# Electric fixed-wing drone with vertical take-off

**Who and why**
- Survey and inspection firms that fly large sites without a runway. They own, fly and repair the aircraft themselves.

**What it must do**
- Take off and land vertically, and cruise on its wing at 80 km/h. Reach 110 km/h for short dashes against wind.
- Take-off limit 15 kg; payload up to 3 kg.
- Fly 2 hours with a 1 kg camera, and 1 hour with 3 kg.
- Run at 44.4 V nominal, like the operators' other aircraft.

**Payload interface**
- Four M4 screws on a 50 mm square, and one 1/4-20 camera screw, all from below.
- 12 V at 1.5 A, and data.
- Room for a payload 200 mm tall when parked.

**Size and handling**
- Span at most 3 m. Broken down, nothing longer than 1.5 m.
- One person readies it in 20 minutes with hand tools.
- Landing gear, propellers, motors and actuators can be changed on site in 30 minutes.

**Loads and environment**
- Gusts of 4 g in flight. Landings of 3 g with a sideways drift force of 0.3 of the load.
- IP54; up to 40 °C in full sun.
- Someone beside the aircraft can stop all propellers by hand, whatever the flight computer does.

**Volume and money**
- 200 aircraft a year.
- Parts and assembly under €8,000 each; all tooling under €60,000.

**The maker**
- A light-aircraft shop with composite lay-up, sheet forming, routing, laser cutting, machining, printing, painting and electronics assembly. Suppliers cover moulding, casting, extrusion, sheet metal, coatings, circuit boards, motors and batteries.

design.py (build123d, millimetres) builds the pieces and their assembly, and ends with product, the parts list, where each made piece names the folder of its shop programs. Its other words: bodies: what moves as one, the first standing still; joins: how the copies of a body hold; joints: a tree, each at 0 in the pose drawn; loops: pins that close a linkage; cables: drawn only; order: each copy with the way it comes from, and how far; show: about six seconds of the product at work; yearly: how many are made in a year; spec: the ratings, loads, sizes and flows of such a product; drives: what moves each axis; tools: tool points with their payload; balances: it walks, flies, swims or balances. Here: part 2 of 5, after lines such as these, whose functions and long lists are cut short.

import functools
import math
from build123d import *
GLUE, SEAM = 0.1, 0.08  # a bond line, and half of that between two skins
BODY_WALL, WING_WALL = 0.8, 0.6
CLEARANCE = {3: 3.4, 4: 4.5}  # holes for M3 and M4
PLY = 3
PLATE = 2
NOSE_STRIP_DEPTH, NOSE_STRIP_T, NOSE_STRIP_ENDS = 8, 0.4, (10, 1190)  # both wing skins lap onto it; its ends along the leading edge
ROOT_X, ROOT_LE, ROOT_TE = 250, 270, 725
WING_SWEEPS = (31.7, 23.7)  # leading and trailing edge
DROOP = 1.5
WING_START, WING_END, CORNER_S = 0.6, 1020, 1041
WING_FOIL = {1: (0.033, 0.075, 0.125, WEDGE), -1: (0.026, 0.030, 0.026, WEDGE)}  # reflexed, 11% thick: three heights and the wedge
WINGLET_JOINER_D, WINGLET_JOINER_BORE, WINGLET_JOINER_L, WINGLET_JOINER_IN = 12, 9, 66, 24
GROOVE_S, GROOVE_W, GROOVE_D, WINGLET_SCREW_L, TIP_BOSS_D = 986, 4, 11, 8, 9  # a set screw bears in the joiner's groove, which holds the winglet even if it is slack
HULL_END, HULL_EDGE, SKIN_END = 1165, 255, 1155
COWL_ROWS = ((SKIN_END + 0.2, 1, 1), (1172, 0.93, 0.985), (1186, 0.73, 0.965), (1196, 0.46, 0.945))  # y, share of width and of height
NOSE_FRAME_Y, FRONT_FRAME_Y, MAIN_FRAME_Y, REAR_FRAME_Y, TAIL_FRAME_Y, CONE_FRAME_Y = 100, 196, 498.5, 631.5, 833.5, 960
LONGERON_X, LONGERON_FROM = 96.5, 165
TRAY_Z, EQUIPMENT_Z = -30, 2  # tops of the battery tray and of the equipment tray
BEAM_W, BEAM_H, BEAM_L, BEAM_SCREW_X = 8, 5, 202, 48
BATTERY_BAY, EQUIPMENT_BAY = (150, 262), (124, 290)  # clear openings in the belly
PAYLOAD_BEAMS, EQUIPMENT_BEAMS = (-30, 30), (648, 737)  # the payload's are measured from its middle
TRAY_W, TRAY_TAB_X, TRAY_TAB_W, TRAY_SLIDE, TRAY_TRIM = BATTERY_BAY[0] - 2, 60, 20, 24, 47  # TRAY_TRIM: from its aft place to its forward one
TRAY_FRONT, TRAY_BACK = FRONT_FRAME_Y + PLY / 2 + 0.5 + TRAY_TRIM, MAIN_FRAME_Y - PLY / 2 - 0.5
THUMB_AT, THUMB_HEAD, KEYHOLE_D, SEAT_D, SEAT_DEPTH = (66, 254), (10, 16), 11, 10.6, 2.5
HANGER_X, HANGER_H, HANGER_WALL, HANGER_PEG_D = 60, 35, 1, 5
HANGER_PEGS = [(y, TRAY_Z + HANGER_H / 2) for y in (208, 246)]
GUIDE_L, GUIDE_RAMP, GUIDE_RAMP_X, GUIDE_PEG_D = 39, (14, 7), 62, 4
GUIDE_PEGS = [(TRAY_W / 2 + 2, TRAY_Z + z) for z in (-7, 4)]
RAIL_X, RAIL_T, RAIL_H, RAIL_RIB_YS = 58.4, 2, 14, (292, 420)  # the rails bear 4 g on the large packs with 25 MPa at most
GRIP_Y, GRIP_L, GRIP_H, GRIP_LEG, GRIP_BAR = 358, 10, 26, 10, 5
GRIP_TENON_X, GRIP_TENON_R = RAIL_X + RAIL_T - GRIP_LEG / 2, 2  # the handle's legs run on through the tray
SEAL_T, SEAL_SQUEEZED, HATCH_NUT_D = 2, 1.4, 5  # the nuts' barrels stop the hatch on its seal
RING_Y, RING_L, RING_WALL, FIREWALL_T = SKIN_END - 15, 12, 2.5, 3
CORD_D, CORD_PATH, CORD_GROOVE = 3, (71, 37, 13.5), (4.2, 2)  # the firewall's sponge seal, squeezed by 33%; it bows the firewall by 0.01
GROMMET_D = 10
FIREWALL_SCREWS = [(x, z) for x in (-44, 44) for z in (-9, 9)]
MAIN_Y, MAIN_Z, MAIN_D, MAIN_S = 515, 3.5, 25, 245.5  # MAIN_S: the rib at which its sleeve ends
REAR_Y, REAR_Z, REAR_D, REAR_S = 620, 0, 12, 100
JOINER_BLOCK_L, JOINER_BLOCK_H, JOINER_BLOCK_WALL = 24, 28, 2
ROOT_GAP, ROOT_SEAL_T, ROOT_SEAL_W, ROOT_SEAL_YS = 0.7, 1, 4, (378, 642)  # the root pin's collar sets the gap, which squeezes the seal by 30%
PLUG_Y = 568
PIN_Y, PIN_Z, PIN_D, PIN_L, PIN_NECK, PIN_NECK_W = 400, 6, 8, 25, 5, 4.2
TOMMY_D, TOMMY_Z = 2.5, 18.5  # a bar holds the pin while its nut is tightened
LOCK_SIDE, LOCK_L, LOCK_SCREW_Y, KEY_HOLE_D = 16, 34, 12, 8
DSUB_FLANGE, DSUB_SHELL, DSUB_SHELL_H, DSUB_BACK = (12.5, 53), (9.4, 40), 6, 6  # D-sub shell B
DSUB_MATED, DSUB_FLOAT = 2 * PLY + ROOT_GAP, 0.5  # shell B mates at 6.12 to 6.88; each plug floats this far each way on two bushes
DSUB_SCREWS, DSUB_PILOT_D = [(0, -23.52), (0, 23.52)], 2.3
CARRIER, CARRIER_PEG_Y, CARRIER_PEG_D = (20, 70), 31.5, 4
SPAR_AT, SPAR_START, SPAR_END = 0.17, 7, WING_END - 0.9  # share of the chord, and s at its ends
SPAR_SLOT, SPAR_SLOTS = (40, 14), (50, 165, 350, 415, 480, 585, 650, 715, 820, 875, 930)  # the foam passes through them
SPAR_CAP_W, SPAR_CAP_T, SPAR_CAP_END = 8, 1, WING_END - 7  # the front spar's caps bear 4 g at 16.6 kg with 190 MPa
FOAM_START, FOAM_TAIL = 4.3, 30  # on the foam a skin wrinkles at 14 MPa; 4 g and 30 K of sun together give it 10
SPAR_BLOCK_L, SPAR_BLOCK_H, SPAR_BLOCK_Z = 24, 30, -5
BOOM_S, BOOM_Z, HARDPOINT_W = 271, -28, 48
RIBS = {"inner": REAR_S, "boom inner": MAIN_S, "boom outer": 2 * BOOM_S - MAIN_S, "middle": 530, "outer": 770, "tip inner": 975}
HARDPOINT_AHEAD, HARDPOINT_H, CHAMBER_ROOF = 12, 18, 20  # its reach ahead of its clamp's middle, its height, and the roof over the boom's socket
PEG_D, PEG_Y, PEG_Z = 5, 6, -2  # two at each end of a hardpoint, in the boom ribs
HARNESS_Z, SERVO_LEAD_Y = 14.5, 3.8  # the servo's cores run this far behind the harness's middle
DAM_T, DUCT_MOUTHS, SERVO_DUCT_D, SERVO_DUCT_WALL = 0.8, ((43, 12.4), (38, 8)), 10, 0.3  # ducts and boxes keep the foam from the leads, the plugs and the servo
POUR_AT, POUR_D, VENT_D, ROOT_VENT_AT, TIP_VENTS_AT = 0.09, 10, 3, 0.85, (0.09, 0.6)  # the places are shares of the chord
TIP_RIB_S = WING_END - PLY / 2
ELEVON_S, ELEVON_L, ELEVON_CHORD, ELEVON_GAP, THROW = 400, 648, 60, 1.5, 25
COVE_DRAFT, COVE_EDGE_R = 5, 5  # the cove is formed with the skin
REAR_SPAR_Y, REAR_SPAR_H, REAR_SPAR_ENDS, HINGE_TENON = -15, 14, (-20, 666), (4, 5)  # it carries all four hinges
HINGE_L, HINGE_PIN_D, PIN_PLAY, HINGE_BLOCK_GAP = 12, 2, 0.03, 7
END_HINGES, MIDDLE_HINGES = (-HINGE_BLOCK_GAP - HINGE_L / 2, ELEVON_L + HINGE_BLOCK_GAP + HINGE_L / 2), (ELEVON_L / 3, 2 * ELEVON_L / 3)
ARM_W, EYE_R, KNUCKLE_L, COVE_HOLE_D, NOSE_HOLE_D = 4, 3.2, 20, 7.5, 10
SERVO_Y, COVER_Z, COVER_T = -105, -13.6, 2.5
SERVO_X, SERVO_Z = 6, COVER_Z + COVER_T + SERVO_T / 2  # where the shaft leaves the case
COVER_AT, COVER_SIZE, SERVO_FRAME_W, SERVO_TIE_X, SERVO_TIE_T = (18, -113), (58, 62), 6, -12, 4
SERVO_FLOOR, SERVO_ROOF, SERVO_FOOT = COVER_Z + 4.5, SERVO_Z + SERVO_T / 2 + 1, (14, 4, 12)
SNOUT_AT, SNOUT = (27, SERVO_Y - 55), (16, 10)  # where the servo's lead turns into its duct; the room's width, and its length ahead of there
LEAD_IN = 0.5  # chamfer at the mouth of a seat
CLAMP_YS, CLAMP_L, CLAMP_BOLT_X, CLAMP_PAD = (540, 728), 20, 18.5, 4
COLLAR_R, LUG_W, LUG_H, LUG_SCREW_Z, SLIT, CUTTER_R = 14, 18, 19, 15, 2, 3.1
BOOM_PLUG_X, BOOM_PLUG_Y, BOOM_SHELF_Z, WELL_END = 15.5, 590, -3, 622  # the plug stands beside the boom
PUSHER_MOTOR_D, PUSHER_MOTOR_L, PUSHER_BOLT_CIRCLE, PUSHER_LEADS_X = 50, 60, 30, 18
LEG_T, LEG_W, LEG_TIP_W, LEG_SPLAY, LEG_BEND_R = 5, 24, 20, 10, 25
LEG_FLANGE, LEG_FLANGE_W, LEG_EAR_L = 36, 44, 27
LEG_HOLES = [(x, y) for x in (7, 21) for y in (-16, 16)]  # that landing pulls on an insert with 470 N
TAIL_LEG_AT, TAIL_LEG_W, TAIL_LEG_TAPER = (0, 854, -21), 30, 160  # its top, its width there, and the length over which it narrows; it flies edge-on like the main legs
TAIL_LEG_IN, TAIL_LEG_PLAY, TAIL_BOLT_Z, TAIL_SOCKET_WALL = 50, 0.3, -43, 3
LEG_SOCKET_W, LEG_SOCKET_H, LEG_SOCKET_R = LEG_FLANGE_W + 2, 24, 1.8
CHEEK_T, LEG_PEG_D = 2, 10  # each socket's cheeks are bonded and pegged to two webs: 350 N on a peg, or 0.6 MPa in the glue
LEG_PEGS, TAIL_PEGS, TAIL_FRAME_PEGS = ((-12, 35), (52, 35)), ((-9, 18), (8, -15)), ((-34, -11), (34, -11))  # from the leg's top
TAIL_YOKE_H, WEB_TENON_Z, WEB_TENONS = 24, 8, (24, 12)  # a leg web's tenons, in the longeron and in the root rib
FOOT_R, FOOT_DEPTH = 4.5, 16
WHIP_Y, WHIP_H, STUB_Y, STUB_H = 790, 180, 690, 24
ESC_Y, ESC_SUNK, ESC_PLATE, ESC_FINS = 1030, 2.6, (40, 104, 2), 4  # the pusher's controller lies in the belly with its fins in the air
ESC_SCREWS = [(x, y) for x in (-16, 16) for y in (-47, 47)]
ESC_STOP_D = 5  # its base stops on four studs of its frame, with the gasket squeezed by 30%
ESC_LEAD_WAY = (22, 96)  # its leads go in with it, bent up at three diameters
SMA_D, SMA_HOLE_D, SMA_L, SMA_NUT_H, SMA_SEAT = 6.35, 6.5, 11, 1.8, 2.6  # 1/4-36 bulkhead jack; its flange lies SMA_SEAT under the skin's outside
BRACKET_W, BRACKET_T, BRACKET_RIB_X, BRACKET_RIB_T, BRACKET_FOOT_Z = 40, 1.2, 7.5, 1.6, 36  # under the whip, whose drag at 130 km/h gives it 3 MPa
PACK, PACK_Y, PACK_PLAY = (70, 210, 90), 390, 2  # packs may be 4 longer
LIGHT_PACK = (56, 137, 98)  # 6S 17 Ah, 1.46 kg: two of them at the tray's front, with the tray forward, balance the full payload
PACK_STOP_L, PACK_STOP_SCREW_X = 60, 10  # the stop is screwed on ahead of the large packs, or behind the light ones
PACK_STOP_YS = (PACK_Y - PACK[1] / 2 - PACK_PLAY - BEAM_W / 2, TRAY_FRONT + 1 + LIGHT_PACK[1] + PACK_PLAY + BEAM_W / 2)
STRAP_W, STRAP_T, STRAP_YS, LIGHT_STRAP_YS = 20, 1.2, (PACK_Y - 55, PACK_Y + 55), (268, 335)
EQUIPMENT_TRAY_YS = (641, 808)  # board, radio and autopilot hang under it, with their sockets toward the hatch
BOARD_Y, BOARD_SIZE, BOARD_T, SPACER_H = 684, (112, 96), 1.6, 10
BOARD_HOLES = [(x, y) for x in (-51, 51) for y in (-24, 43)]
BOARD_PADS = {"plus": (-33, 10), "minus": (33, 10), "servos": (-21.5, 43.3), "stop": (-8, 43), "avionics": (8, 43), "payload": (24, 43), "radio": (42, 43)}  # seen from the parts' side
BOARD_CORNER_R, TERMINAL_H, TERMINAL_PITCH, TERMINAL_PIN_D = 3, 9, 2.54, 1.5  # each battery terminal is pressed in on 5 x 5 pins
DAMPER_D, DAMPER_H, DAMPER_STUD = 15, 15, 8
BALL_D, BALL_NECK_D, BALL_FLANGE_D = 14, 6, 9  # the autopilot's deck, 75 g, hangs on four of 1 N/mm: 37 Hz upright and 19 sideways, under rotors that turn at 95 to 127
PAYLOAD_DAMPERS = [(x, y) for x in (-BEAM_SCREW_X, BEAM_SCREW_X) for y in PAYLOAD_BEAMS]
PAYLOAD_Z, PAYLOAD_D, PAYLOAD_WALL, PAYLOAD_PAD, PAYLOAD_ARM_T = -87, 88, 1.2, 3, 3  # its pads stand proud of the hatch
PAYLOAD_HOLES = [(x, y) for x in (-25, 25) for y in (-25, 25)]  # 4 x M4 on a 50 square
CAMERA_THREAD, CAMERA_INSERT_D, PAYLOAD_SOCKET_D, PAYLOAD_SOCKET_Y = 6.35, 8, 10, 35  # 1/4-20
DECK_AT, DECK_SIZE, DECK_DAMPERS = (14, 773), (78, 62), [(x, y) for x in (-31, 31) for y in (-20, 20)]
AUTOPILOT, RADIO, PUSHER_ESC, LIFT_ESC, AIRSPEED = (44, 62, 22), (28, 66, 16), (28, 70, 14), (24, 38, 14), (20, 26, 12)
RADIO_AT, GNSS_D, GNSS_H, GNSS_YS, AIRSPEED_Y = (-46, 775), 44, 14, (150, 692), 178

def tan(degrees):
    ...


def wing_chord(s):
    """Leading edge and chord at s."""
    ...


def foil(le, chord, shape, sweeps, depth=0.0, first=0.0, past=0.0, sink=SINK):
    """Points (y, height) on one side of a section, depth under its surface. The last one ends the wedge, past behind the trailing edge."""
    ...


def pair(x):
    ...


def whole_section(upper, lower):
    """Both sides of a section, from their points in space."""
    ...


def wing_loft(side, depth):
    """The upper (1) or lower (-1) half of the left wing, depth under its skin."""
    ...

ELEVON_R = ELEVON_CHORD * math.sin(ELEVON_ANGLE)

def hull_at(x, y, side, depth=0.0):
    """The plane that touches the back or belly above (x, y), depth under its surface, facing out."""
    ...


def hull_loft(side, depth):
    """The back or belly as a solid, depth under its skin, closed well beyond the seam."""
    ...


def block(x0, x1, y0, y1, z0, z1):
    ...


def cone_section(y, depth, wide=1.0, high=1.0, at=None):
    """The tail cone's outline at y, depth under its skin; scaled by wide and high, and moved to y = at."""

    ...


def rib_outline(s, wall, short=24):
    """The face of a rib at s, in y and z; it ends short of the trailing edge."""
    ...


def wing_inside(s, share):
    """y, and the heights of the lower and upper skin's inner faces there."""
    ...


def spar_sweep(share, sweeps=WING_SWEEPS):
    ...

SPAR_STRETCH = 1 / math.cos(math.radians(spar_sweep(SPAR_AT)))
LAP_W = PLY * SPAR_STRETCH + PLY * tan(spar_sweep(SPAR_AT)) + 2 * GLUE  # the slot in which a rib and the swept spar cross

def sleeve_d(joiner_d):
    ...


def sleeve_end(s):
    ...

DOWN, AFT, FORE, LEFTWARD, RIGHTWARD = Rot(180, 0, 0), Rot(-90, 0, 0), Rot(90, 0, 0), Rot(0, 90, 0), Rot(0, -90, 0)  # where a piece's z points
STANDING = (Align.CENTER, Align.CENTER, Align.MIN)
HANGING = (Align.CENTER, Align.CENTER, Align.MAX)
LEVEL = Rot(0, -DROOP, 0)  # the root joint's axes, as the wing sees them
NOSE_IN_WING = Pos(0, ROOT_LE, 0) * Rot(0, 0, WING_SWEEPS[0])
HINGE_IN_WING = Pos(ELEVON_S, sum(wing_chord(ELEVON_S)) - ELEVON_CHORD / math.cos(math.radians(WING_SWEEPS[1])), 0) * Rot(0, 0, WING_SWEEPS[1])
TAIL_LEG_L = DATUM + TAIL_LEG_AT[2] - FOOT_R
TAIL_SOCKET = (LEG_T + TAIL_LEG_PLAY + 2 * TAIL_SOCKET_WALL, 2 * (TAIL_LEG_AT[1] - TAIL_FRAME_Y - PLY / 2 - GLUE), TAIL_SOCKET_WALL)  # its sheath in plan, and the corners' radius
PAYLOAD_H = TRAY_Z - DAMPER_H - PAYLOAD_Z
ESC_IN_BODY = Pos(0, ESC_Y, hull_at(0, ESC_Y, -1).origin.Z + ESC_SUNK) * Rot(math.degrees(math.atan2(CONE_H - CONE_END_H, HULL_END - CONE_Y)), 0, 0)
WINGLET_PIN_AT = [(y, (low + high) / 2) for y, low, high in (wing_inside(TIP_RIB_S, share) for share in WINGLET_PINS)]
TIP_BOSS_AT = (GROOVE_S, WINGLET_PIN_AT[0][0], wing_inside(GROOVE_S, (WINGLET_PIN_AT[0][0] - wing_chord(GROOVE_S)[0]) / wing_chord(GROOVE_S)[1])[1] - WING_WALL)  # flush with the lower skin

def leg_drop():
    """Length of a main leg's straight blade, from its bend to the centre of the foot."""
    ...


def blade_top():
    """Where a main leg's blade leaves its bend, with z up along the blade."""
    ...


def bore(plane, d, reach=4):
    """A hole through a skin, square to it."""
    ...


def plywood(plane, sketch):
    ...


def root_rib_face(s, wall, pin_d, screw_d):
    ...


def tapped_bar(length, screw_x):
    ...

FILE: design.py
def root_pin_profile():
    """Radius and z of the root pin, from its stud to its nose; z = 0 is the face that bears on the wing's rib, and its collar seats on the lock block."""
    r, neck, collar = PIN_D / 2 - 0.025, PIN_NECK / 2, ROOT_GAP + PLY
    start = collar + (LOCK_SIDE - PIN_NECK_W) / 2
    return [(2.3, -12), (3, -11.3), (3, -1.5), (2.3, -1.5), (2.3, 0), (6, 0), (6, collar), (r, collar), (r, start), (neck, start), (neck, start + PIN_NECK_W), (r, start + PIN_NECK_W), (r, PIN_L - 3), (r - 1.2, PIN_L)]


def make_root_pin():  # M6 stud
    profile = root_pin_profile()
    with BuildPart() as pin:
        with BuildSketch(Plane.XZ):
            Polygon((0, profile[0][1]), *profile, (0, profile[-1][1]), align=None)
        revolve(axis=Axis.Z)
        with Locations(Pos(0, 0, TOMMY_Z) * LEFTWARD):
            Hole(TOMMY_D / 2)
    return pin.part


def insert_hole(d, length):
    """Seat of a heat-set insert under the current place, with room for the screw's tip."""
    Cylinder((d + 1) / 2, length, align=(Align.CENTER, Align.CENTER, Align.MAX), mode=Mode.SUBTRACT)
    Cylinder(d / 2 + 0.2, length + 2.5, align=(Align.CENTER, Align.CENTER, Align.MAX), mode=Mode.SUBTRACT)


def make_tail_ring():
    with BuildPart() as room:
        add(Solid.make_loft([cone_section(y, BODY_WALL + GLUE + RING_WALL) for y in (RING_Y - 1, RING_Y + RING_L - 4.5)], ruled=True))
        with Locations(*(Pos(x, RING_Y, z) * AFT for x, z in FIREWALL_SCREWS)):
            Cylinder(4, 2 * RING_L, mode=Mode.SUBTRACT)
    with BuildPart() as ring:
        add(Solid.make_loft([cone_section(y, BODY_WALL + GLUE) for y in (RING_Y, RING_Y + RING_L)], ruled=True))
        add(room.part, mode=Mode.SUBTRACT)
        with BuildSketch(Plane.XZ.offset(-RING_Y)):
            RectangleRounded(64, 30, 10)
        extrude(amount=-RING_L, mode=Mode.SUBTRACT)
        with BuildSketch(Plane.XZ.offset(-RING_Y - RING_L)):
            for more, mode in ((CORD_GROOVE[0], Mode.ADD), (-CORD_GROOVE[0], Mode.SUBTRACT)):
                RectangleRounded(CORD_PATH[0] + more, CORD_PATH[1] + more, CORD_PATH[2] + more / 2, mode=mode)
        extrude(amount=CORD_GROOVE[1], mode=Mode.SUBTRACT)
        with Locations(*(Pos(x, RING_Y + RING_L, z) * AFT for x, z in FIREWALL_SCREWS)):
            insert_hole(3, 5)
    return ring.part


def make_firewall():
    with BuildPart() as wall:
        with BuildSketch():
            RectangleRounded(100, 45, 16)
            with PolarLocations(PUSHER_BOLT_CIRCLE / 2, 4, 45):  # 4 x M4 on 30
                Circle(CLEARANCE[4] / 2, mode=Mode.SUBTRACT)
            with Locations(*FIREWALL_SCREWS):
                Circle(CLEARANCE[3] / 2, mode=Mode.SUBTRACT)
            with Locations((PUSHER_LEADS_X, 0)):
                Circle(GROMMET_D / 2, mode=Mode.SUBTRACT)
        extrude(amount=-FIREWALL_T)
    return wall.part


def make_tail_cowl():
    front, back = COWL_ROWS[0][0], COWL_ROWS[-1][0]
    with BuildPart() as room:
        add(Solid.make_loft([cone_section(SKIN_END, 0, wide - 0.03, high - 0.045, y - 1.2) for y, wide, high in COWL_ROWS]))
        with Locations(*(Pos(x, front, z) * AFT for x, z in FIREWALL_SCREWS)):
            Cylinder(4.6, 100, mode=Mode.SUBTRACT)
        with Locations((-58, front, 0), (58, front, 0)):  # webs from the screw bosses to the flanks
            Box(28, 100, 20, mode=Mode.SUBTRACT)
    with BuildPart() as cowl:
        add(Solid.make_loft([cone_section(SKIN_END, 0, wide, high, y) for y, wide, high in COWL_ROWS]))
        add(room.part, mode=Mode.SUBTRACT)
        with Locations(Pos(0, back, 0) * AFT):
            Cylinder(PUSHER_MOTOR_D / 2 + 1, 100, mode=Mode.SUBTRACT)
        with BuildSketch(), Locations((-31, front + 13), (31, front + 13)):  # the motor's air inlets, underneath
            SlotOverall(18, 11, rotation=90)
        extrude(amount=-40, mode=Mode.SUBTRACT)
        with Locations(*(Pos(x, SKIN_END, z) * AFT for x, z in FIREWALL_SCREWS)):
            Cylinder(4, 1, align=(Align.CENTER, Align.CENTER, Align.MIN))
            Cylinder(CLEARANCE[3] / 2, 10, mode=Mode.SUBTRACT)
            with Locations((0, 0, 2)):
                Cylinder(3.2, 60, align=(Align.CENTER, Align.CENTER, Align.MIN), mode=Mode.SUBTRACT)
    return cowl.part


def make_controller_frame():  # bonded inside the belly; the pusher's controller is screwed to it from outside
    with BuildPart() as frame:
        with BuildSketch(Plane.XY.offset(-3)):
            RectangleRounded(ESC_PLATE[0] + 11, ESC_PLATE[1] + 11, 8)
        extrude(amount=6 + SEAL_SQUEEZED)
        add(ESC_IN_BODY.inverse() * hull_loft(-1, BODY_WALL + GLUE), mode=Mode.INTERSECT)
        with Locations(*ESC_SCREWS):
            Cylinder(3.2, 10, align=STANDING)
        with BuildSketch(Plane.XY.offset(SEAL_SQUEEZED)):
            RectangleRounded(ESC_PLATE[0] + 1, ESC_PLATE[1] + 1, 3.5)
        extrude(amount=-5, mode=Mode.SUBTRACT)
        with Locations(*ESC_SCREWS):
            Cylinder(ESC_STOP_D / 2, 2, align=STANDING)
            Hole(DSUB_PILOT_D / 2, 8.5)
        with BuildSketch():
            Rectangle(PUSHER_ESC[0] + 1, PUSHER_ESC[1] + 1)
            RectangleRounded(*ESC_LEAD_WAY, 2)
        extrude(amount=10, mode=Mode.SUBTRACT)
    return frame.part


def make_controller_gasket():  # stuck to that frame, round its four stops
    with BuildPart() as gasket:
        with BuildSketch(Plane.XY.offset(SEAL_SQUEEZED)):
            RectangleRounded(*ESC_PLATE[:2], 3)
            Rectangle(PUSHER_ESC[0] + 1, PUSHER_ESC[1] + 1, mode=Mode.SUBTRACT)
            RectangleRounded(*ESC_LEAD_WAY, 2, mode=Mode.SUBTRACT)
            with Locations(*ESC_SCREWS):
                Circle(ESC_STOP_D / 2 + GLUE, mode=Mode.SUBTRACT)
        extrude(amount=-SEAL_T)
    return gasket.part


def make_leg_socket():
    side, eye = LEG_SOCKET_W / 2, LEG_PEG_D / 2 + 4
    with BuildPart() as socket:
        with BuildSketch(), Locations((LEG_FLANGE / 2, 0)):
            RectangleRounded(LEG_FLANGE, LEG_SOCKET_W, LEG_SOCKET_R)
        extrude(amount=LEG_SOCKET_H)
        for width, floor in ((LEG_SOCKET_W - 2 * CHEEK_T - 1, 12), (20, 4)):
            with BuildSketch(Plane.XY.offset(floor)), Locations((LEG_FLANGE / 2, 0)):
                RectangleRounded(LEG_FLANGE - 6, width, 2)
            extrude(amount=LEG_SOCKET_H, mode=Mode.SUBTRACT)
        for way in (-1, 1):
            with BuildSketch(Plane.XZ.offset(way * side)):
                SlotCenterPoint(sum(map(Vector, LEG_PEGS), Vector()) / 2, LEG_PEGS[0], 2 * eye)
                Polygon((0, LEG_SOCKET_H - 8), (LEG_FLANGE, LEG_SOCKET_H - 8), *((x, z - eye + 1) for x, z in LEG_PEGS[::-1]), align=None)
            extrude(amount=-way * CHEEK_T)
            with Locations(*(Pos(x, way * side, z) * Rot(-90 * way, 0, 0) for x, z in LEG_PEGS)):
                Cylinder(LEG_PEG_D / 2, PLY, align=STANDING)
        with Locations(*(Pos(x, y, 0) * DOWN for x, y in LEG_HOLES)):
            insert_hole(4, 8)
    return socket.part


def make_tail_socket():  # a sheath through the belly, on whose roof the leg stands; two cheeks tie it to the tail webs, and a yoke to the tail frame
    side, end, low, roof = LEG_SOCKET_W / 2, TAIL_SOCKET[1] / 2, -25, 4
    with BuildPart() as socket:
        with BuildSketch(Plane.XY.offset(roof)):
            RectangleRounded(*TAIL_SOCKET)
        extrude(amount=-roof - TAIL_LEG_IN)
        with Locations((0, 0, low)), GridLocations(0, 2 * end - CHEEK_T, 1, 2):
            Box(2 * side, CHEEK_T, roof - low, align=STANDING)
        for way in (-1, 1):
            with BuildSketch(Plane.YZ.offset(way * side)):
                Polygon((-end, low), (end, low), (end, roof), (0, 28), (-end, 28), align=None)
            extrude(amount=-way * CHEEK_T)
            with Locations(*(Pos(way * side, y, z) * Rot(0, 90 * way, 0) for y, z in TAIL_PEGS)):
                Cylinder(LEG_PEG_D / 2, PLY, align=STANDING)
        with BuildSketch(Plane.XZ.offset(end)):
            SlotCenterPoint((0, TAIL_FRAME_PEGS[0][1]), TAIL_FRAME_PEGS[0], TAIL_YOKE_H)
        extrude(amount=-CHEEK_T)
        with Locations(*(Pos(x, -end, z) * FORE for x, z in TAIL_FRAME_PEGS)):
            Cylinder(LEG_PEG_D / 2, PLY, align=STANDING)
        Box(LEG_T + TAIL_LEG_PLAY, TAIL_LEG_W + TAIL_LEG_PLAY, TAIL_LEG_IN, align=HANGING, mode=Mode.SUBTRACT)
        chamfer(socket.faces().sort_by(Axis.Z)[0].inner_wires()[0].edges(), LEAD_IN)
        with Locations(Pos(0, 0, TAIL_BOLT_Z) * LEFTWARD):
            Hole(CLEARANCE[4] / 2)
    return socket.part


def flange_outline():
    """Corners of one edge of a main leg's flange, from its end to the bend."""
    return [(0, LEG_FLANGE_W / 2), (LEG_EAR_L, LEG_FLANGE_W / 2), (LEG_FLANGE - 3, LEG_W / 2), (LEG_FLANGE, LEG_W / 2)]


def blade_outline():
    """Corners (down the blade, across it) of one edge of a main leg's blade."""
    length = leg_drop()
    return [(0, LEG_W / 2), (10, LEG_W / 2), (length - FOOT_DEPTH - 4, LEG_TIP_W / 2), (length, LEG_TIP_W / 2)]


def make_main_leg():
    flange, edge = flange_outline(), blade_outline()
    with BuildPart() as leg:
        with BuildSketch():
            Polygon(*((x, -y) for x, y in flange), *flange[::-1], align=None)
        extrude(amount=-LEG_T)
        revolve(leg.faces().sort_by(Axis.X)[-1], Axis((LEG_FLANGE, 0, -LEG_T - LEG_BEND_R), (0, 1, 0)), 90 - LEG_SPLAY)
        with BuildSketch(Plane(blade_top() * LEFTWARD)):
            Polygon(*((x, -y) for x, y in edge), *edge[::-1], align=None)
        extrude(amount=LEG_T / 2, both=True)
        with Locations(*LEG_HOLES):
            Hole(CLEARANCE[4] / 2, LEG_T)
    return leg.part


def make_tail_leg():
    edge = [(TAIL_LEG_W / 2 - 1, 0), (TAIL_LEG_W / 2, -1), (TAIL_LEG_W / 2, -TAIL_LEG_IN), (LEG_TIP_W / 2, -TAIL_LEG_IN - TAIL_LEG_TAPER), (LEG_TIP_W / 2, -TAIL_LEG_L)]
    with BuildPart() as leg:
        with BuildSketch(Plane.YZ):
            Polygon(*((-y, z) for y, z in edge), *edge[::-1], align=None)
            with Locations((0, TAIL_BOLT_Z)):
                Circle(CLEARANCE[4] / 2, mode=Mode.SUBTRACT)
        extrude(amount=LEG_T / 2, both=True)
    return leg.part


def keyholes():
    """Cuts a slot for each thumb screw, from the aft place's seat to the forward one's, with a hole for the head between them."""
    with Locations((0, THUMB_AT[1])), Locations(*pair(THUMB_AT[0])):
        SlotCenterPoint((0, TRAY_TRIM / 2), (0, 0), CLEARANCE[4], mode=Mode.SUBTRACT)
        with Locations((0, TRAY_SLIDE)):
            Circle(KEYHOLE_D / 2, mode=Mode.SUBTRACT)

def make_battery_tray():  # two tabs in a frame and two thumb screws hold it
    with BuildPart() as tray:
        with BuildSketch():
            with Locations((0, TRAY_FRONT)):
                RectangleRounded(TRAY_W, TRAY_BACK - TRAY_FRONT, 4, align=(Align.CENTER, Align.MIN))
            with Locations((0, TRAY_FRONT), (0, TRAY_BACK)), Locations(*pair(TRAY_TAB_X)):
                RectangleRounded(TRAY_TAB_W, PLY * 2 + 1, 2)
            keyholes()
            with Locations(*((0, y) for y in STRAP_YS)), Locations(*pair(PACK[0] + 10)):
                RectangleRounded(20, STRAP_W + 5, 2, mode=Mode.SUBTRACT)
            with Locations(*((0, y) for y in LIGHT_STRAP_YS)), Locations(*pair(LIGHT_PACK[0])):
                SlotOverall(STRAP_W + 5, 4.5, rotation=90, mode=Mode.SUBTRACT)
            with Locations((0, PACK_Y)), GridLocations(64, 72, 2, 3):
                RectangleRounded(32, 46, 8, mode=Mode.SUBTRACT)
            with Locations((0, LIGHT_STRAP_YS[0])), Locations(*pair(32)):
                RectangleRounded(32, 30, 8, mode=Mode.SUBTRACT)
            with Locations(*((0, y) for y in PACK_STOP_YS)), Locations(*pair(PACK_STOP_SCREW_X)):
                Circle(CLEARANCE[4] / 2, mode=Mode.SUBTRACT)
            with Locations((0, GRIP_Y)), Locations(*pair(GRIP_TENON_X)):
                RectangleRounded(GRIP_LEG + 2 * GLUE, GRIP_L + 2 * GLUE, GRIP_TENON_R + GLUE, mode=Mode.SUBTRACT)
        extrude(amount=-PLATE)
    return tray.part


def make_tray_grip():  # bonded under the tray: the handle, two rails with their ribs, and the seats of the thumb screws' heads
    outer, end, seats = RAIL_X + RAIL_T, TRAY_BACK - 5, (THUMB_AT[1], THUMB_AT[1] + TRAY_TRIM)
    with BuildPart() as grip:
        with BuildSketch(Plane.YZ.offset(RAIL_X)):
            Polygon((TRAY_FRONT, 0), (TRAY_FRONT, -SEAT_DEPTH), (RAIL_RIB_YS[0], -RAIL_H), (end - 30, -RAIL_H), (end, -SEAT_DEPTH), (end, 0), align=None)
            with Locations(*((y, 0) for y in STRAP_YS)):
                Rectangle(STRAP_W + 5, 4, mode=Mode.SUBTRACT)
        extrude(amount=RAIL_T)
        with BuildSketch():
            with Locations((RAIL_X, TRAY_FRONT)):
                Rectangle(TRAY_W / 2 - RAIL_X, sum(seats) - 2 * TRAY_FRONT, align=(Align.MIN, Align.MIN))
            keyholes()
            with Locations(*((THUMB_AT[0], y) for y in seats)):
                Circle(SEAT_D / 2, mode=Mode.SUBTRACT)
        extrude(amount=-SEAT_DEPTH)
        mirror(about=Plane.YZ)
        with Locations(*((0, y, 0) for y in RAIL_RIB_YS)):
            Box(2 * RAIL_X, RAIL_T, RAIL_H - 2, align=HANGING)
        with BuildSketch(Plane.XZ.offset(-GRIP_Y)) as handle:
            Rectangle(2 * outer, GRIP_H, align=(Align.CENTER, Align.MAX))
            Rectangle(2 * (outer - GRIP_LEG), GRIP_H - GRIP_BAR, align=(Align.CENTER, Align.MAX), mode=Mode.SUBTRACT)
            fillet(handle.vertices().filter_by_position(Axis.Y, -GRIP_H, -1), 5)
        extrude(amount=GRIP_L / 2, both=True)
        with BuildSketch(), Locations((0, GRIP_Y)), Locations(*pair(GRIP_TENON_X)):
            RectangleRounded(GRIP_LEG, GRIP_L, GRIP_TENON_R)
        extrude(amount=PLATE - 2 * GLUE)
    return grip.part


def make_tray_hanger():  # the left one: a box in the corner of longeron and front frame, bonded to both; the tray is screwed up against it
    (x, y), wall = THUMB_AT, HANGER_WALL
    side, front, back, top = LONGERON_X - PLY / 2 - GLUE, FRONT_FRAME_Y + PLY / 2 + GLUE, y + 4.5, TRAY_Z + HANGER_H
    with BuildPart() as hanger:
        add(block(HANGER_X, side, front, back, TRAY_Z, top))
        add(block(HANGER_X + wall, side - wall, front + wall, back - wall, TRAY_Z + wall, top - wall), mode=Mode.SUBTRACT)
        with BuildSketch(Plane.YZ.offset(HANGER_X)), Locations(sum(map(Vector, HANGER_PEGS), Vector()) / 2):  # the powder's way out
            Circle(10)
        extrude(amount=side - HANGER_X, mode=Mode.SUBTRACT)
        add(block(HANGER_X, x + 4.5, y - 4.5, back, TRAY_Z, TRAY_Z + 13))
        with Locations(Pos(x, y, TRAY_Z) * DOWN):
            insert_hole(4, 8)
        with Locations(*(Pos(side, *peg) * LEFTWARD for peg in HANGER_PEGS)):
            Cylinder(HANGER_PEG_D / 2, PLY, align=STANDING)
    return hanger.part


def make_tray_guide():  # the left one: a stop above the tray's edge, a wall beside it and a ramp up to the tab's slot
    wall, back, slot = BATTERY_BAY[0] / 2 + 0.2, MAIN_FRAME_Y - PLY / 2 - GLUE, TRAY_Z - PLATE - GLUE
    low, high, crest = slot - GUIDE_RAMP[1] - 2, TRAY_Z + 7, back - 4
    with BuildPart() as guide:
        with BuildSketch(Plane.YZ.offset(wall)):
            Polygon((back, low), (back, high), (back - GUIDE_L, TRAY_Z + 3), (back - GUIDE_L, slot), (crest - GUIDE_RAMP[0], low), align=None)
        extrude(amount=3.5, dir=(1, 0, 0))
        with BuildSketch(Plane.YZ.offset(wall)):
            Polygon((back, TRAY_Z + 0.3), (back, high), (back - GUIDE_L, TRAY_Z + 3), (back - GUIDE_L, TRAY_Z + 0.3), align=None)
        extrude(amount=wall - PACK[0] - 1, dir=(-1, 0, 0))
        with BuildSketch(Plane.YZ.offset(wall)):
            Polygon((back, low), (back, slot), (crest, slot), (crest - GUIDE_RAMP[0], low + 2), (crest - GUIDE_RAMP[0], low), align=None)
        extrude(amount=wall - GUIDE_RAMP_X, dir=(-1, 0, 0))
        with Locations(*(Pos(x, back, z) * AFT for x, z in GUIDE_PEGS)):
            Cylinder(GUIDE_PEG_D / 2, PLY, align=STANDING)
    return guide.part


def make_pack_stop():
    return tapped_bar(PACK_STOP_L, PACK_STOP_SCREW_X)


def make_antenna_bracket():  # a doubler under the skin, whose two ribs lead the whip's moment into the tail frame
    front, back, jack = WHIP_Y - BRACKET_W / 2, TAIL_FRAME_Y - PLY / 2 - GLUE, hull_at(0, WHIP_Y, 1)
    top = jack.origin.Z + 10
    with BuildPart() as bracket:
        add(block(-BRACKET_W / 2, BRACKET_W / 2, front, back, BRACKET_FOOT_Z, top))
        add(hull_loft(1, BODY_WALL + GLUE + BRACKET_T), mode=Mode.SUBTRACT)
        add(block(-BRACKET_W / 2, BRACKET_W / 2, back - BRACKET_RIB_T, back, BRACKET_FOOT_Z, top))
        for x in (-BRACKET_RIB_X, BRACKET_RIB_X):
            with BuildSketch(Plane.YZ.offset(x)):
                Polygon((front, top), (front, jack.origin.Z - 4), (back, BRACKET_FOOT_Z), (back, top), align=None)
            extrude(amount=BRACKET_RIB_T / 2, both=True)
        with Locations(Pos(jack.offset(-SMA_SEAT).origin) * Rot(math.degrees(math.atan2(-jack.z_dir.Y, jack.z_dir.Z)), 0, 0)):
            Box(2 * BRACKET_RIB_X, 22, 5, align=STANDING)
        add(hull_loft(1, BODY_WALL + GLUE), mode=Mode.INTERSECT)
        add(bore(jack, SMA_HOLE_D), mode=Mode.SUBTRACT)
    return bracket.part


def make_equipment_tray():  # it spreads the radio's heat
    front, back = EQUIPMENT_TRAY_YS
    with BuildPart() as tray:
        with BuildSketch():
            with Locations((0, front)):
                RectangleRounded(EQUIPMENT_BAY[0] - 2, back - front, 6, align=(Align.CENTER, Align.MIN))
            with Locations(*((x, y) for x in (-BEAM_SCREW_X, BEAM_SCREW_X) for y in EQUIPMENT_BEAMS)):
                Circle(CLEARANCE[4] / 2, mode=Mode.SUBTRACT)
            with Locations((0, BOARD_Y)), Locations(*BOARD_HOLES):
                Circle(CLEARANCE[3] / 2, mode=Mode.SUBTRACT)
            with Locations((0, GNSS_YS[1])), Locations(*pair(29)):
                RectangleRounded(30, 80, 6, mode=Mode.SUBTRACT)
            with Locations(DECK_AT):
                RectangleRounded(44, 52, 6, mode=Mode.SUBTRACT)
                with Locations(*DECK_DAMPERS):
                    Circle(BALL_NECK_D / 2, mode=Mode.SUBTRACT)
        extrude(amount=-PLATE)
    return tray.part


def make_payload_plate():  # a cup that reaches out through the hatch; a payload is screwed to its pads from below
    x, y = PAYLOAD_DAMPERS[-1]
    inside, floor = PAYLOAD_D / 2 - PAYLOAD_WALL, PAYLOAD_PAD + PLATE
    with BuildPart() as plate:
        with BuildSketch(Plane.XY.offset(PAYLOAD_H)):
            Circle(PAYLOAD_D / 2 + 4)
            for way in (-1, 1):
                SlotCenterToCenter(2 * math.hypot(x, y), DAMPER_D, rotation=way * math.degrees(math.atan2(y, x)))
            with Locations(*PAYLOAD_DAMPERS):
                Circle(CLEARANCE[4] / 2, mode=Mode.SUBTRACT)
        extrude(amount=-PAYLOAD_ARM_T)
        with Locations((0, 0, PAYLOAD_PAD)):
            Cylinder(PAYLOAD_D / 2, PAYLOAD_H - PAYLOAD_PAD, align=STANDING)
        with Locations((0, 0, floor)):
            Cylinder(inside, PAYLOAD_H, align=STANDING, mode=Mode.SUBTRACT)
            for turn in (-45, 45):
                Box(PAYLOAD_D - PAYLOAD_WALL, 2, 7, rotation=(0, 0, turn), align=STANDING)
        Cylinder(CAMERA_INSERT_D / 2 + 3, 12, align=STANDING)
        with Locations(*PAYLOAD_HOLES):
            Cylinder(5.5, 12, align=STANDING)
            with Locations(DOWN):
                insert_hole(4, 8)
        Cylinder(CAMERA_INSERT_D / 2 - 0.04, 8, align=STANDING, mode=Mode.SUBTRACT)
        Cylinder(CAMERA_THREAD / 2 + 0.2, 10.5, align=STANDING, mode=Mode.SUBTRACT)
        with Locations((0, PAYLOAD_SOCKET_Y, floor)):
            Hole(PAYLOAD_SOCKET_D / 2 + GLUE, PLATE)
    return plate.part


def make_autopilot_deck():
    with BuildPart() as deck:
        with BuildSketch():
            RectangleRounded(*DECK_SIZE, 8)
            with Locations(*DECK_DAMPERS):
                Circle(BALL_NECK_D / 2, mode=Mode.SUBTRACT)
        extrude(amount=-PLATE)
    return deck.part


def make_power_board():
    with BuildPart() as board:
        with BuildSketch():
            RectangleRounded(*BOARD_SIZE, BOARD_CORNER_R)
            with Locations(*BOARD_HOLES):
                Circle(1.6, mode=Mode.SUBTRACT)
            with Locations(BOARD_PADS["plus"], BOARD_PADS["minus"]), GridLocations(TERMINAL_PITCH, TERMINAL_PITCH, 5, 5):
                Circle(TERMINAL_PIN_D / 2, mode=Mode.SUBTRACT)
        extrude(amount=BOARD_T)
    return board.part


# ================================================================ Wing: each piece is the left one; right() gives its mirror image


def right(piece):
    with BuildPart() as image:
        add(piece.mirror(Plane.YZ))
    return image.part


def hardpoint_outline(front, more=0.0):
    """A hardpoint in plan, about its clamp; the front one runs on aft round the boom's plug."""
    ahead = HARDPOINT_AHEAD
    with BuildSketch() as outline, Locations((0, -ahead - more)):
        RectangleRounded(HARDPOINT_W - 2 * GLUE + 2 * more, ahead + (WELL_END - CLAMP_YS[0] if front else ahead) + 2 * more, 1.2 + more, align=(Align.CENTER, Align.MIN))
    return outline.face()


def wing_openings():
    """The outlines in plan that are routed out of the lower wing skin."""
    with BuildSketch() as openings:
        with Locations(HINGE_IN_WING * Pos(COVER_AT)):
            RectangleRounded(COVER_SIZE[0] + 0.8, COVER_SIZE[1] + 0.8, 4.4)
        add([Pos(BOOM_S, y) * hardpoint_outline(y == CLAMP_YS[0], 1.5 * GLUE) for y in CLAMP_YS])
    return openings.faces()


def wing_skin_holes(side):
    """Plane and diameter of each hole that is drilled in a wing skin: for the four hinges, and for the tip block's boss."""
    hinges = [Pos(-ELEVON_GAP, 0, 0) * LEFTWARD, Pos(ELEVON_L + ELEVON_GAP, 0, 0) * RIGHTWARD, *(Pos(x, -ELEVON_R - ELEVON_GAP, 0) * AFT for x in MIDDLE_HINGES)]
    boss = [(Plane(Pos(TIP_BOSS_AT) * DOWN), TIP_BOSS_D + 0.4)] if side < 0 else []
    return [(Plane(HINGE_IN_WING * place), COVE_HOLE_D) for place in hinges] + boss


@functools.cache
def wing_half(side, depth):
    """Half the wing, depth under its skin, with the drafted cove in which the elevon lies."""
    rims = []
    for z in (-10, 20):
        room = ELEVON_GAP + depth + z * tan(COVE_DRAFT)
        rims.append(Wire.make_polygon([(x, y, side * z) for x, y in ((-room, -ELEVON_R - room), (ELEVON_L + room, -ELEVON_R - room), (ELEVON_L + room, 120), (-room, 120))]))
    with BuildPart() as half:
        add(wing_loft(side, depth))
        add(HINGE_IN_WING * Solid.make_loft(rims, ruled=True), mode=Mode.SUBTRACT)
        fillet([edge for edge in half.edges(Select.NEW) if side * edge.center().Z > 0], COVE_EDGE_R - depth)
    return half.part


@functools.cache
def make_wing_skin(side):
    with BuildPart() as skin:
        add(wing_half(side, 0) & block(WING_START, WING_END - GLUE, 0, 1400, side * SEAM, side * 60))
        add(wing_half(side, WING_WALL), mode=Mode.SUBTRACT)
        add([bore(*hole) for hole in wing_skin_holes(side)], mode=Mode.SUBTRACT)
        if side < 0:
            extrude(wing_openings(), amount=60, both=True, mode=Mode.SUBTRACT)
    return skin.part


def wing_nose(depth, back, ends):
    """The wing's nose, depth under its skin and to back behind the leading edge, which runs along x."""
    halves = [(NOSE_IN_WING.inverse() * wing_loft(side, depth)) & block(*ends, -2, back, 0, side * 30) for side in (1, -1)]
    return halves[0] + halves[1]


@functools.cache
def make_nose_strip():  # bonded into the lower skin first; it leads the upper one into place
    with BuildPart() as strip:
        add(wing_nose(WING_WALL + GLUE, NOSE_STRIP_DEPTH, NOSE_STRIP_ENDS))
        add(wing_nose(WING_WALL + GLUE + NOSE_STRIP_T, NOSE_STRIP_DEPTH + 1, (NOSE_STRIP_ENDS[0] - 1, NOSE_STRIP_ENDS[1] + 1)), mode=Mode.SUBTRACT)
    return strip.part


def mid_height(s, share):
    """y and z halfway between the skins."""
    y, low, high = wing_inside(s, share)
    return y, (low + high) / 2


def make_wing_root_rib():  # with room for the heads of the lock block's screws, and the foam's fill hole and vent
    s = ROOT_GAP + PLY / 2
    with BuildSketch() as rib:
        add(root_rib_face(s, WING_WALL, 6.2, 6.5))
        for share, d in ((POUR_AT, POUR_D), (ROOT_VENT_AT, VENT_D)):
            with Locations(mid_height(s, share)):
                Circle(d / 2, mode=Mode.SUBTRACT)
    return plywood(Plane.YZ, rib.sketch)


def rib_windows(name):
    """Centre and radius of each hole in a rib that the foam passes through."""
    s = RIBS[name]
    if name == "tip inner":
        return [(mid_height(s, share), VENT_D / 2) for share in TIP_VENTS_AT]
    shares = {"inner": (0.28,), "boom inner": (0.55,), "boom outer": (0.52,)}.get(name, (0.28, 0.40, 0.52))
    windows = [((y, (low + high) / 2), round((high - low) / 2 - 5.5)) for y, low, high in (wing_inside(s, share) for share in (POUR_AT, *shares))]
    return windows + [((CLAMP_YS[0], HARNESS_Z + 2), 5)] * (name == "boom outer")


DUCT_ENDS = (LEVEL * Pos(DSUB_MATED - PLY + 1 + DSUB_BACK + GLUE, PLUG_Y, 0), Pos(MAIN_S + PLY / 2, BOOM_PLUG_Y, HARNESS_Z))  # the plug carrier's back, and the boom's bay
DUCT_RUN = DUCT_ENDS[1].position - DUCT_ENDS[0].position


def in_duct(s):
    """The middle of the harness duct at s, and the width and height of its bore."""
    t = (s - DUCT_ENDS[0].position.X) / DUCT_RUN.X
    return DUCT_ENDS[0].position + DUCT_RUN * t, *(a + (b - a) * t for a, b in zip(*DUCT_MOUTHS))


def duct(more):
    """The harness duct's bore, grown by more all round."""
    with BuildPart() as bore_way:
        for place, (width, height) in zip(DUCT_ENDS, DUCT_MOUTHS):
            with BuildSketch(Plane(place * Plane.YZ.location)):
                RectangleRounded(width + 2 * more, height + 2 * more, 2 + more)
        loft(ruled=True)
    return bore_way.part


def make_harness_duct():
    with BuildPart() as piece:
        add(duct(DAM_T))
        add(duct(0), mode=Mode.SUBTRACT)
    return piece.part


HARNESS = [tuple(in_duct(s)[0]) for s in (24, MAIN_S - 22)]  # where it bends, between the root's plug and the boom's
SERVO_LEAD = [Vector(RIBS["boom outer"] - PLY / 2, BOOM_PLUG_Y + SERVO_LEAD_Y, HARNESS_Z), (HINGE_IN_WING * Pos(*SNOUT_AT, SERVO_Z)).position]
SERVO_RUN = SERVO_LEAD[1] - SERVO_LEAD[0]
SERVO_DUCT_IN_WING = Plane(SERVO_LEAD[0], SERVO_RUN.cross(Vector(1, 0, 0)), SERVO_RUN).location
SERVO_DUCT_L, SERVO_DUCT_MITRE = round(SERVO_RUN.length - SNOUT[0] / 2 + 2), SERVO_RUN.get_angle(Vector(1, 0, 0))
SERVO_COLLAR = SERVO_DUCT_IN_WING * Pos(0, 0, SERVO_DUCT_L - 8)  # the mouth of the duct's seat on the servo's box


def make_servo_duct():  # mitred flush with the boom outer rib
    with BuildPart() as piece:
        rings((SERVO_DUCT_D, SERVO_DUCT_D - 2 * SERVO_DUCT_WALL, -SERVO_DUCT_D, SERVO_DUCT_L))
        split(bisect_by=Plane.XY.rotated((SERVO_DUCT_MITRE, 0, 0)))
    return piece.part


def spar_room(s):
    """The lowest and highest z that the front spar reaches at s, with its caps."""
    faces = [wing_inside(s, SPAR_AT + way * SPAR_CAP_W / 2 * SPAR_STRETCH / wing_chord(s)[1]) for way in (-1, 1)]
    return max(face[1] for face in faces) + GLUE, min(face[2] for face in faces) - GLUE


def spar_slot(s):
    """Cuts the slot by which a rib drops over the front spar."""
    y, low, high = wing_inside(s, SPAR_AT)
    with Locations((y, (low + high) / 2)):
        Rectangle(LAP_W, 50, align=(Align.CENTER, Align.MAX), mode=Mode.SUBTRACT)


def hinge_line_y(s, y=0.0):
    """Where the line that lies y behind the hinge crosses s."""
    return sum(wing_chord(s)) - (ELEVON_CHORD - y) / math.cos(math.radians(WING_SWEEPS[1]))


def make_rib(name):  # from the nose strip aft; in the elevon's span it ends on the rear spar
    s = RIBS[name]
    with BuildSketch() as rib:
        add(rib_outline(s, WING_WALL))
        with Locations((wing_chord(s + PLY / 2)[0] + (NOSE_STRIP_DEPTH + 2 * GLUE) / math.cos(math.radians(WING_SWEEPS[0])), 0)):
            Rectangle(100, 60, align=(Align.MAX, Align.CENTER), mode=Mode.SUBTRACT)
        if s > ELEVON_S:
            with Locations((hinge_line_y(s - PLY / 2, REAR_SPAR_Y - PLY / 2 - GLUE), 0)):
                Rectangle(100, 60, align=(Align.MIN, Align.CENTER), mode=Mode.SUBTRACT)
        spar_slot(s)
        for z, way in zip(spar_room(s), (-1, 1)):
            with Locations((wing_inside(s, SPAR_AT)[0], z + way * (5 - SPAR_CAP_T - GLUE))):
                Rectangle(LAP_W + (SPAR_CAP_W - PLY) * SPAR_STRETCH, 10, mode=Mode.SUBTRACT)
        for y, z, d, end in ((MAIN_Y, MAIN_Z, MAIN_D, MAIN_S), (REAR_Y, REAR_Z, REAR_D, REAR_S)):
            if s <= end:
                with Locations((y, z + s * tan(DROOP))):
                    Circle(sleeve_d(d) / 2 + GLUE, mode=Mode.SUBTRACT)
        for centre, radius in rib_windows(name):
            with Locations(centre):
                Circle(radius, mode=Mode.SUBTRACT)
        if s <= MAIN_S:
            middle, width, height = in_duct(s)
            with Locations((middle.Y, middle.Z)):
                RectangleRounded(width + 2 * DAM_T + 0.6, height + 2 * DAM_T + 0.5, 2 + DAM_T, mode=Mode.SUBTRACT)
        if name == "boom outer":
            middle = SERVO_LEAD[0] + SERVO_RUN * PLY / 2 / SERVO_RUN.X
            with Locations((middle.Y, middle.Z)):
                long = SERVO_DUCT_D / math.cos(math.radians(SERVO_DUCT_MITRE)) + PLY * tan(SERVO_DUCT_MITRE)
                SlotOverall(long + 2 * GLUE, SERVO_DUCT_D + 2 * GLUE, rotation=math.degrees(math.atan2(SERVO_RUN.Z, SERVO_RUN.Y)), mode=Mode.SUBTRACT)
        if name.startswith("boom"):
            with Locations(*((y, PEG_Z) for y in CLAMP_YS)), Locations(*pair(PEG_Y)):
                Circle(PEG_D / 2 + GLUE, mode=Mode.SUBTRACT)
    return plywood(Plane.YZ, rib.sketch)


def make_tip_rib():
    with BuildSketch() as rib:
        add(rib_outline(TIP_RIB_S, WING_WALL))
        spar_slot(TIP_RIB_S)
        with Locations(WINGLET_PIN_AT[0]):
            Circle(WINGLET_JOINER_D / 2 + 0.25, mode=Mode.SUBTRACT)
        with Locations(WINGLET_PIN_AT[1]):  # the dowel only clocks the winglet
            SlotOverall(5.2, 4.2, mode=Mode.SUBTRACT)
        with Locations((hinge_line_y(TIP_RIB_S), 0)):
            SlotOverall(2 * HINGE_PIN_D + 0.5, HINGE_PIN_D + 0.5, mode=Mode.SUBTRACT)
    return plywood(Plane.YZ, rib.sketch)


SPAR_IN_WING = Pos(0, wing_inside(0, SPAR_AT)[0], 0) * Rot(0, 0, spar_sweep(SPAR_AT) - 90)


def spar_windows(less=0.0):
    with Locations(*((s * SPAR_STRETCH, sum(spar_room(s)) / 2) for s in SPAR_SLOTS)):
        SlotOverall(SPAR_SLOT[0] - 2 * less, SPAR_SLOT[1] - 2 * less, mode=Mode.SUBTRACT)


def make_front_spar():
    def corners(s):
        low, high = spar_room(s)
        return (s * SPAR_STRETCH, low + SPAR_CAP_T + GLUE), (s * SPAR_STRETCH, high - SPAR_CAP_T - GLUE)

    with BuildSketch() as spar:
        Polygon(*corners(SPAR_START)[::-1], *corners(SPAR_END), align=None)
        with Locations(*((s * SPAR_STRETCH, sum(wing_inside(s, SPAR_AT)[1:]) / 2) for s in (*RIBS.values(), TIP_RIB_S))):
            Rectangle(LAP_W, 50, align=(Align.CENTER, Align.MIN), mode=Mode.SUBTRACT)
        spar_windows()
    return plywood(Plane.YZ, spar.sketch)


def make_rear_spar():  # just ahead of the elevon's cove, with a mortise for each hinge
    with BuildSketch() as spar:
        with Locations((REAR_SPAR_ENDS[0], 0)):
            Rectangle(REAR_SPAR_ENDS[1] - REAR_SPAR_ENDS[0], REAR_SPAR_H, align=(Align.MIN, Align.CENTER))
        with Locations(*((x, 0) for x in END_HINGES + MIDDLE_HINGES)):
            Rectangle(HINGE_TENON[0] + 2 * GLUE, HINGE_TENON[1] + 2 * GLUE, mode=Mode.SUBTRACT)
    return plywood(Plane.XZ, spar.sketch)


def make_spar_cap():
    with BuildPart() as cap:
        Box(SPAR_CAP_W, round((SPAR_CAP_END - SPAR_START) * SPAR_STRETCH), SPAR_CAP_T)
    return cap.part


def spar_cap_place(side):
    a, b = (Vector(0, s * SPAR_STRETCH, spar_room(s)[side > 0] - side * SPAR_CAP_T / 2) for s in (SPAR_START, SPAR_CAP_END))
    return SPAR_IN_WING * Pos((a + b) / 2) * Rot(math.degrees(math.atan2(b.Z - a.Z, b.Y - a.Y)), 0, 0)


SPAR_BLOCK_ANGLE = 90 - spar_sweep(SPAR_AT)


def spar_block_outline():
    half = math.radians(SPAR_BLOCK_ANGLE / 2)
    return [(0, 0), *((way * SPAR_BLOCK_L * math.sin(half), SPAR_BLOCK_L * math.cos(half)) for way in (1, -1))]


def make_spar_block():  # ties the front spar to the root rib
    with BuildPart() as wedge:
        with BuildSketch():
            Polygon(*spar_block_outline(), align=None)
        extrude(amount=SPAR_BLOCK_H)
    return wedge.part


def behind_spar(s):
    """y of the glue line on the front spar's rear face."""
    return wing_inside(s, SPAR_AT)[0] + (PLY / 2 + GLUE / 2) * SPAR_STRETCH


def spar_block_place():
    """In the corner behind the front spar, measured from the root joint."""
    x = ROOT_GAP + PLY + GLUE
    return Pos(x, behind_spar(x - SPAR_BLOCK_Z * tan(DROOP)), SPAR_BLOCK_Z) * Rot(0, 0, -SPAR_BLOCK_ANGLE / 2)


JOINER_BLOCK_SS = (MAIN_S - PLY / 2 - GLUE - JOINER_BLOCK_L, MAIN_S - PLY / 2 - GLUE)


@functools.cache
def make_joiner_block():  # rings the sleeve at the joiner's end and ties it to the front spar: 480 N on 780 mm2 of glue at 4 g
    inner, outer = JOINER_BLOCK_SS
    z, bore_r = MAIN_Z + (inner + outer) / 2 * tan(DROOP), sleeve_d(MAIN_D) / 2 + GLUE
    with BuildPart() as tie:
        with BuildSketch(Plane.XY.offset(z)):
            Polygon((inner, behind_spar(inner)), (outer, behind_spar(outer)), (outer, MAIN_Y), (inner, MAIN_Y), align=None)
        extrude(amount=JOINER_BLOCK_H / 2, both=True)
        with BuildSketch(Plane.XY.offset(z)):
            Polygon((inner, behind_spar(inner) + 3.5), (outer - 9, behind_spar(outer - 9) + 3.5), (outer - 9, MAIN_Y), (inner, MAIN_Y), align=None)
        extrude(amount=JOINER_BLOCK_H / 2 - 3, both=True, mode=Mode.SUBTRACT)
        with BuildSketch(Plane.YZ.offset(inner)), Locations((MAIN_Y, z)):
            Circle(bore_r + JOINER_BLOCK_WALL)
        extrude(amount=JOINER_BLOCK_L)
        with Locations(LEVEL * Pos(0, MAIN_Y, MAIN_Z) * LEFTWARD):
            Cylinder(bore_r, 2 * MAIN_S, align=STANDING, mode=Mode.SUBTRACT)
    return tie.part


TIP_BLOCK_SS = (RIBS["tip inner"] + PLY / 2 + GLUE, TIP_RIB_S - PLY / 2 - GLUE)


@functools.cache
def make_tip_block():  # between the last two ribs, bonded on the fixture's mandrel: the bore for the winglet's joiner, and a boss for its set screw
    (inner, outer), (y, z) = TIP_BLOCK_SS, WINGLET_PIN_AT[0]
    with BuildPart() as tip:
        with Locations(TIP_BOSS_AT):
            Cylinder(TIP_BOSS_D / 2 + 3.5, 3, align=STANDING)
        add(wing_loft(-1, WING_WALL + GLUE), mode=Mode.INTERSECT)
        with Locations(TIP_BOSS_AT):
            Cylinder(TIP_BOSS_D / 2, z - TIP_BOSS_AT[2], align=STANDING)
        with BuildSketch(Plane.YZ.offset(inner)), Locations((y, z)):
            Circle(WINGLET_JOINER_D / 2 + 2)
        extrude(amount=outer - inner)
        with Locations(Pos(outer, y, z) * LEFTWARD):
            CounterSinkHole(WINGLET_JOINER_D / 2, WINGLET_JOINER_D / 2 + LEAD_IN, counter_sink_angle=90)
        with Locations(Pos(TIP_BOSS_AT) * DOWN):
            insert_hole(4, 6)
            Cylinder(2.2, z - TIP_BOSS_AT[2], align=HANGING, mode=Mode.SUBTRACT)
    return tip.part


def servo_room(more=0.0):
    """The inside of the servo's box in plan, with a snout for the lead and its plug, grown by more all round."""
    with BuildSketch() as room:
        with Locations(COVER_AT):
            RectangleRounded(COVER_SIZE[0] - 3 + 2 * more, COVER_SIZE[1] - 3 + 2 * more, 2 + more)
        with Locations((SNOUT_AT[0], SNOUT_AT[1] - SNOUT[1] - more)):
            RectangleRounded(SNOUT[0] + 2 * more, 40, 2 + more, align=(Align.CENTER, Align.MIN))
    return room.face()

def servo_box(more=0.0):
    """The outside of the servo's frame, box and tie, grown by more all round."""
    x, back, low, top = END_HINGES[0], REAR_SPAR_Y - PLY / 2 - GLUE, COVER_Z - 2, SERVO_FOOT[2] / 2 + more
    with BuildPart() as box:
        with BuildSketch(Plane.XY.offset(low)), Locations(COVER_AT):
            RectangleRounded(COVER_SIZE[0] + 2 * (SERVO_FRAME_W + more), COVER_SIZE[1] + 2 * (SERVO_FRAME_W + more), 8 + more)
        extrude(amount=SERVO_FLOOR + more - low)
        extrude(Pos(0, 0, low) * servo_room(DAM_T + more), amount=SERVO_ROOF + DAM_T + more - low, dir=(0, 0, 1))
        with Locations(HINGE_IN_WING.inverse() * SERVO_COLLAR * Pos(0, 0, -more)):
            Cylinder(SERVO_DUCT_D / 2 + 1 + more, 10, align=STANDING)
        add(block(SERVO_TIE_X - SERVO_TIE_T / 2 - more, SERVO_TIE_X + SERVO_TIE_T / 2 + more, COVER_AT[1] + 15 - more, back + 2 * more, low, top))
        add(block(x - SERVO_FOOT[0] / 2 - 2 * more, x + SERVO_FOOT[0] / 2 + more, back - SERVO_FOOT[1] - more, back + 2 * more, low, top))
    return box.part


# The closed wing stands nose down in its fixture, which stops the root rib's other holes. A lance lays the resin along the nose, through the fill hole and the ribs;
# it rises through the spar's slots to the vents. It also fills the nose strip and the small pockets of the blocks, where it isn't drawn
@functools.cache
def make_wing_foam():
    def section(s):
        return whole_section(*([Vector(s, y, side * z) for y, z in foil(*wing_chord(s), WING_FOIL[side], WING_SWEEPS, WING_WALL + GLUE, first=0.1, past=-FOAM_TAIL)] for side in (1, -1)))

    end, bay, tie = RIBS["tip inner"] - PLY / 2 - GLUE, (RIBS["boom inner"], RIBS["boom outer"]), (JOINER_BLOCK_SS[0] - GLUE, MAIN_S)
    tie_z = MAIN_Z + sum(JOINER_BLOCK_SS) / 2 * tan(DROOP)
    with BuildPart() as foam:
        add(Solid.make_loft([section(FOAM_START), section(end)], ruled=True))
        add(NOSE_IN_WING * block(-20, 1300, -20, NOSE_STRIP_DEPTH + 0.5, -30, 30), mode=Mode.SUBTRACT)
        add(HINGE_IN_WING * block(REAR_SPAR_ENDS[0] - GLUE, 800, REAR_SPAR_Y - PLY / 2 - GLUE, 100, -30, 30), mode=Mode.SUBTRACT)
        for name in list(RIBS)[:-1]:
            with BuildSketch(Plane.YZ.offset(RIBS[name])):
                Rectangle(3000, 100)
                for centre, radius in rib_windows(name):
                    with Locations(centre):
                        Circle(radius - GLUE, mode=Mode.SUBTRACT)
            extrude(amount=PLY / 2 + GLUE, both=True, mode=Mode.SUBTRACT)
        with BuildSketch(Plane(SPAR_IN_WING * Plane.YZ.location)):
            Rectangle(3000, 100)
            spar_windows(GLUE)
        extrude(amount=PLY / 2 + GLUE, both=True, mode=Mode.SUBTRACT)
        for side in (1, -1):
            add(spar_cap_place(side) * block(-SPAR_CAP_W / 2 - GLUE, SPAR_CAP_W / 2 + GLUE, -700, 700, -side * (SPAR_CAP_T / 2 + GLUE), side * 8), mode=Mode.SUBTRACT)
        with BuildSketch(Plane.XY.offset(tie_z)):  # the joiner block
            Polygon(*((s, wing_inside(s, SPAR_AT)[0]) for s in tie), (tie[1], MAIN_Y), (tie[0], MAIN_Y), align=None)
        extrude(amount=JOINER_BLOCK_H / 2 + GLUE, both=True, mode=Mode.SUBTRACT)
        with Locations(Pos(tie[0], MAIN_Y, tie_z) * LEFTWARD):
            Cylinder(sleeve_d(MAIN_D) / 2 + JOINER_BLOCK_WALL + 2 * GLUE, tie[1] - tie[0], align=STANDING, mode=Mode.SUBTRACT)
        for y, back in zip(CLAMP_YS, (WELL_END, CLAMP_YS[1] + HARDPOINT_AHEAD)):  # the hardpoints
            add(block(*bay, y - HARDPOINT_AHEAD - GLUE, back + GLUE, -30, BOOM_Z + COLLAR_R + HARDPOINT_H + GLUE), mode=Mode.SUBTRACT)
        add(block(*bay, CLAMP_YS[0] + HARDPOINT_AHEAD - DAM_T - GLUE, WELL_END + GLUE, -30, CHAMBER_ROOF + DAM_T + GLUE), mode=Mode.SUBTRACT)
        for y, z, d, length in ((MAIN_Y, MAIN_Z, sleeve_d(MAIN_D), sleeve_end(MAIN_S) - ROOT_X), (REAR_Y, REAR_Z, sleeve_d(REAR_D), sleeve_end(REAR_S) - ROOT_X), (PIN_Y, PIN_Z, 13, 14)):
            with Locations(LEVEL * Pos(0, y, z) * LEFTWARD):
                Cylinder(d / 2 + GLUE, length + GLUE, align=STANDING, mode=Mode.SUBTRACT)
        with Locations(DUCT_ENDS[0] * Pos(GLUE, 0, 0)):
            Box(20, CARRIER[1] + 2 * GLUE, CARRIER[0] + 2 * GLUE, align=(Align.MAX, Align.CENTER, Align.CENTER), mode=Mode.SUBTRACT)
        with BuildSketch(Plane(LEVEL * spar_block_place() * Pos(0, 0, -GLUE))):
            Polygon(*spar_block_outline(), align=None)
            offset(amount=1, kind=Kind.INTERSECTION)
        extrude(amount=SPAR_BLOCK_H + 2 * GLUE, mode=Mode.SUBTRACT)
        with Locations(SERVO_DUCT_IN_WING * Pos(0, 0, -SERVO_DUCT_D / 2)):
            Cylinder(SERVO_DUCT_D / 2 + GLUE, SERVO_DUCT_L, align=STANDING, mode=Mode.SUBTRACT)
        add([duct(DAM_T + GLUE), HINGE_IN_WING * servo_box(GLUE)], mode=Mode.SUBTRACT)
    return foam.part


def hardpoint(front):
    """Adds the block that a boom clamp is screwed to, with its pegs; z = 0 is the boom's axis."""
    extrude(Pos(0, 0, COLLAR_R) * hardpoint_outline(front), amount=HARDPOINT_H, dir=(0, 0, 1))
    with Locations((0, 0, COLLAR_R + 3)):
        Box(22, CLAMP_L - 2, HARDPOINT_H, align=STANDING, mode=Mode.SUBTRACT)
    with Locations(*(Pos(way * (HARDPOINT_W / 2 - GLUE), y, PEG_Z - BOOM_Z) * Rot(0, 90 * way, 0) for way in (-1, 1) for y in (-PEG_Y, PEG_Y))):
        Cylinder(PEG_D / 2, PLY, align=STANDING)
    with Locations(*(Pos(x, 0, COLLAR_R) * DOWN for x in (-CLAMP_BOLT_X, CLAMP_BOLT_X))):
        insert_hole(4, 8)
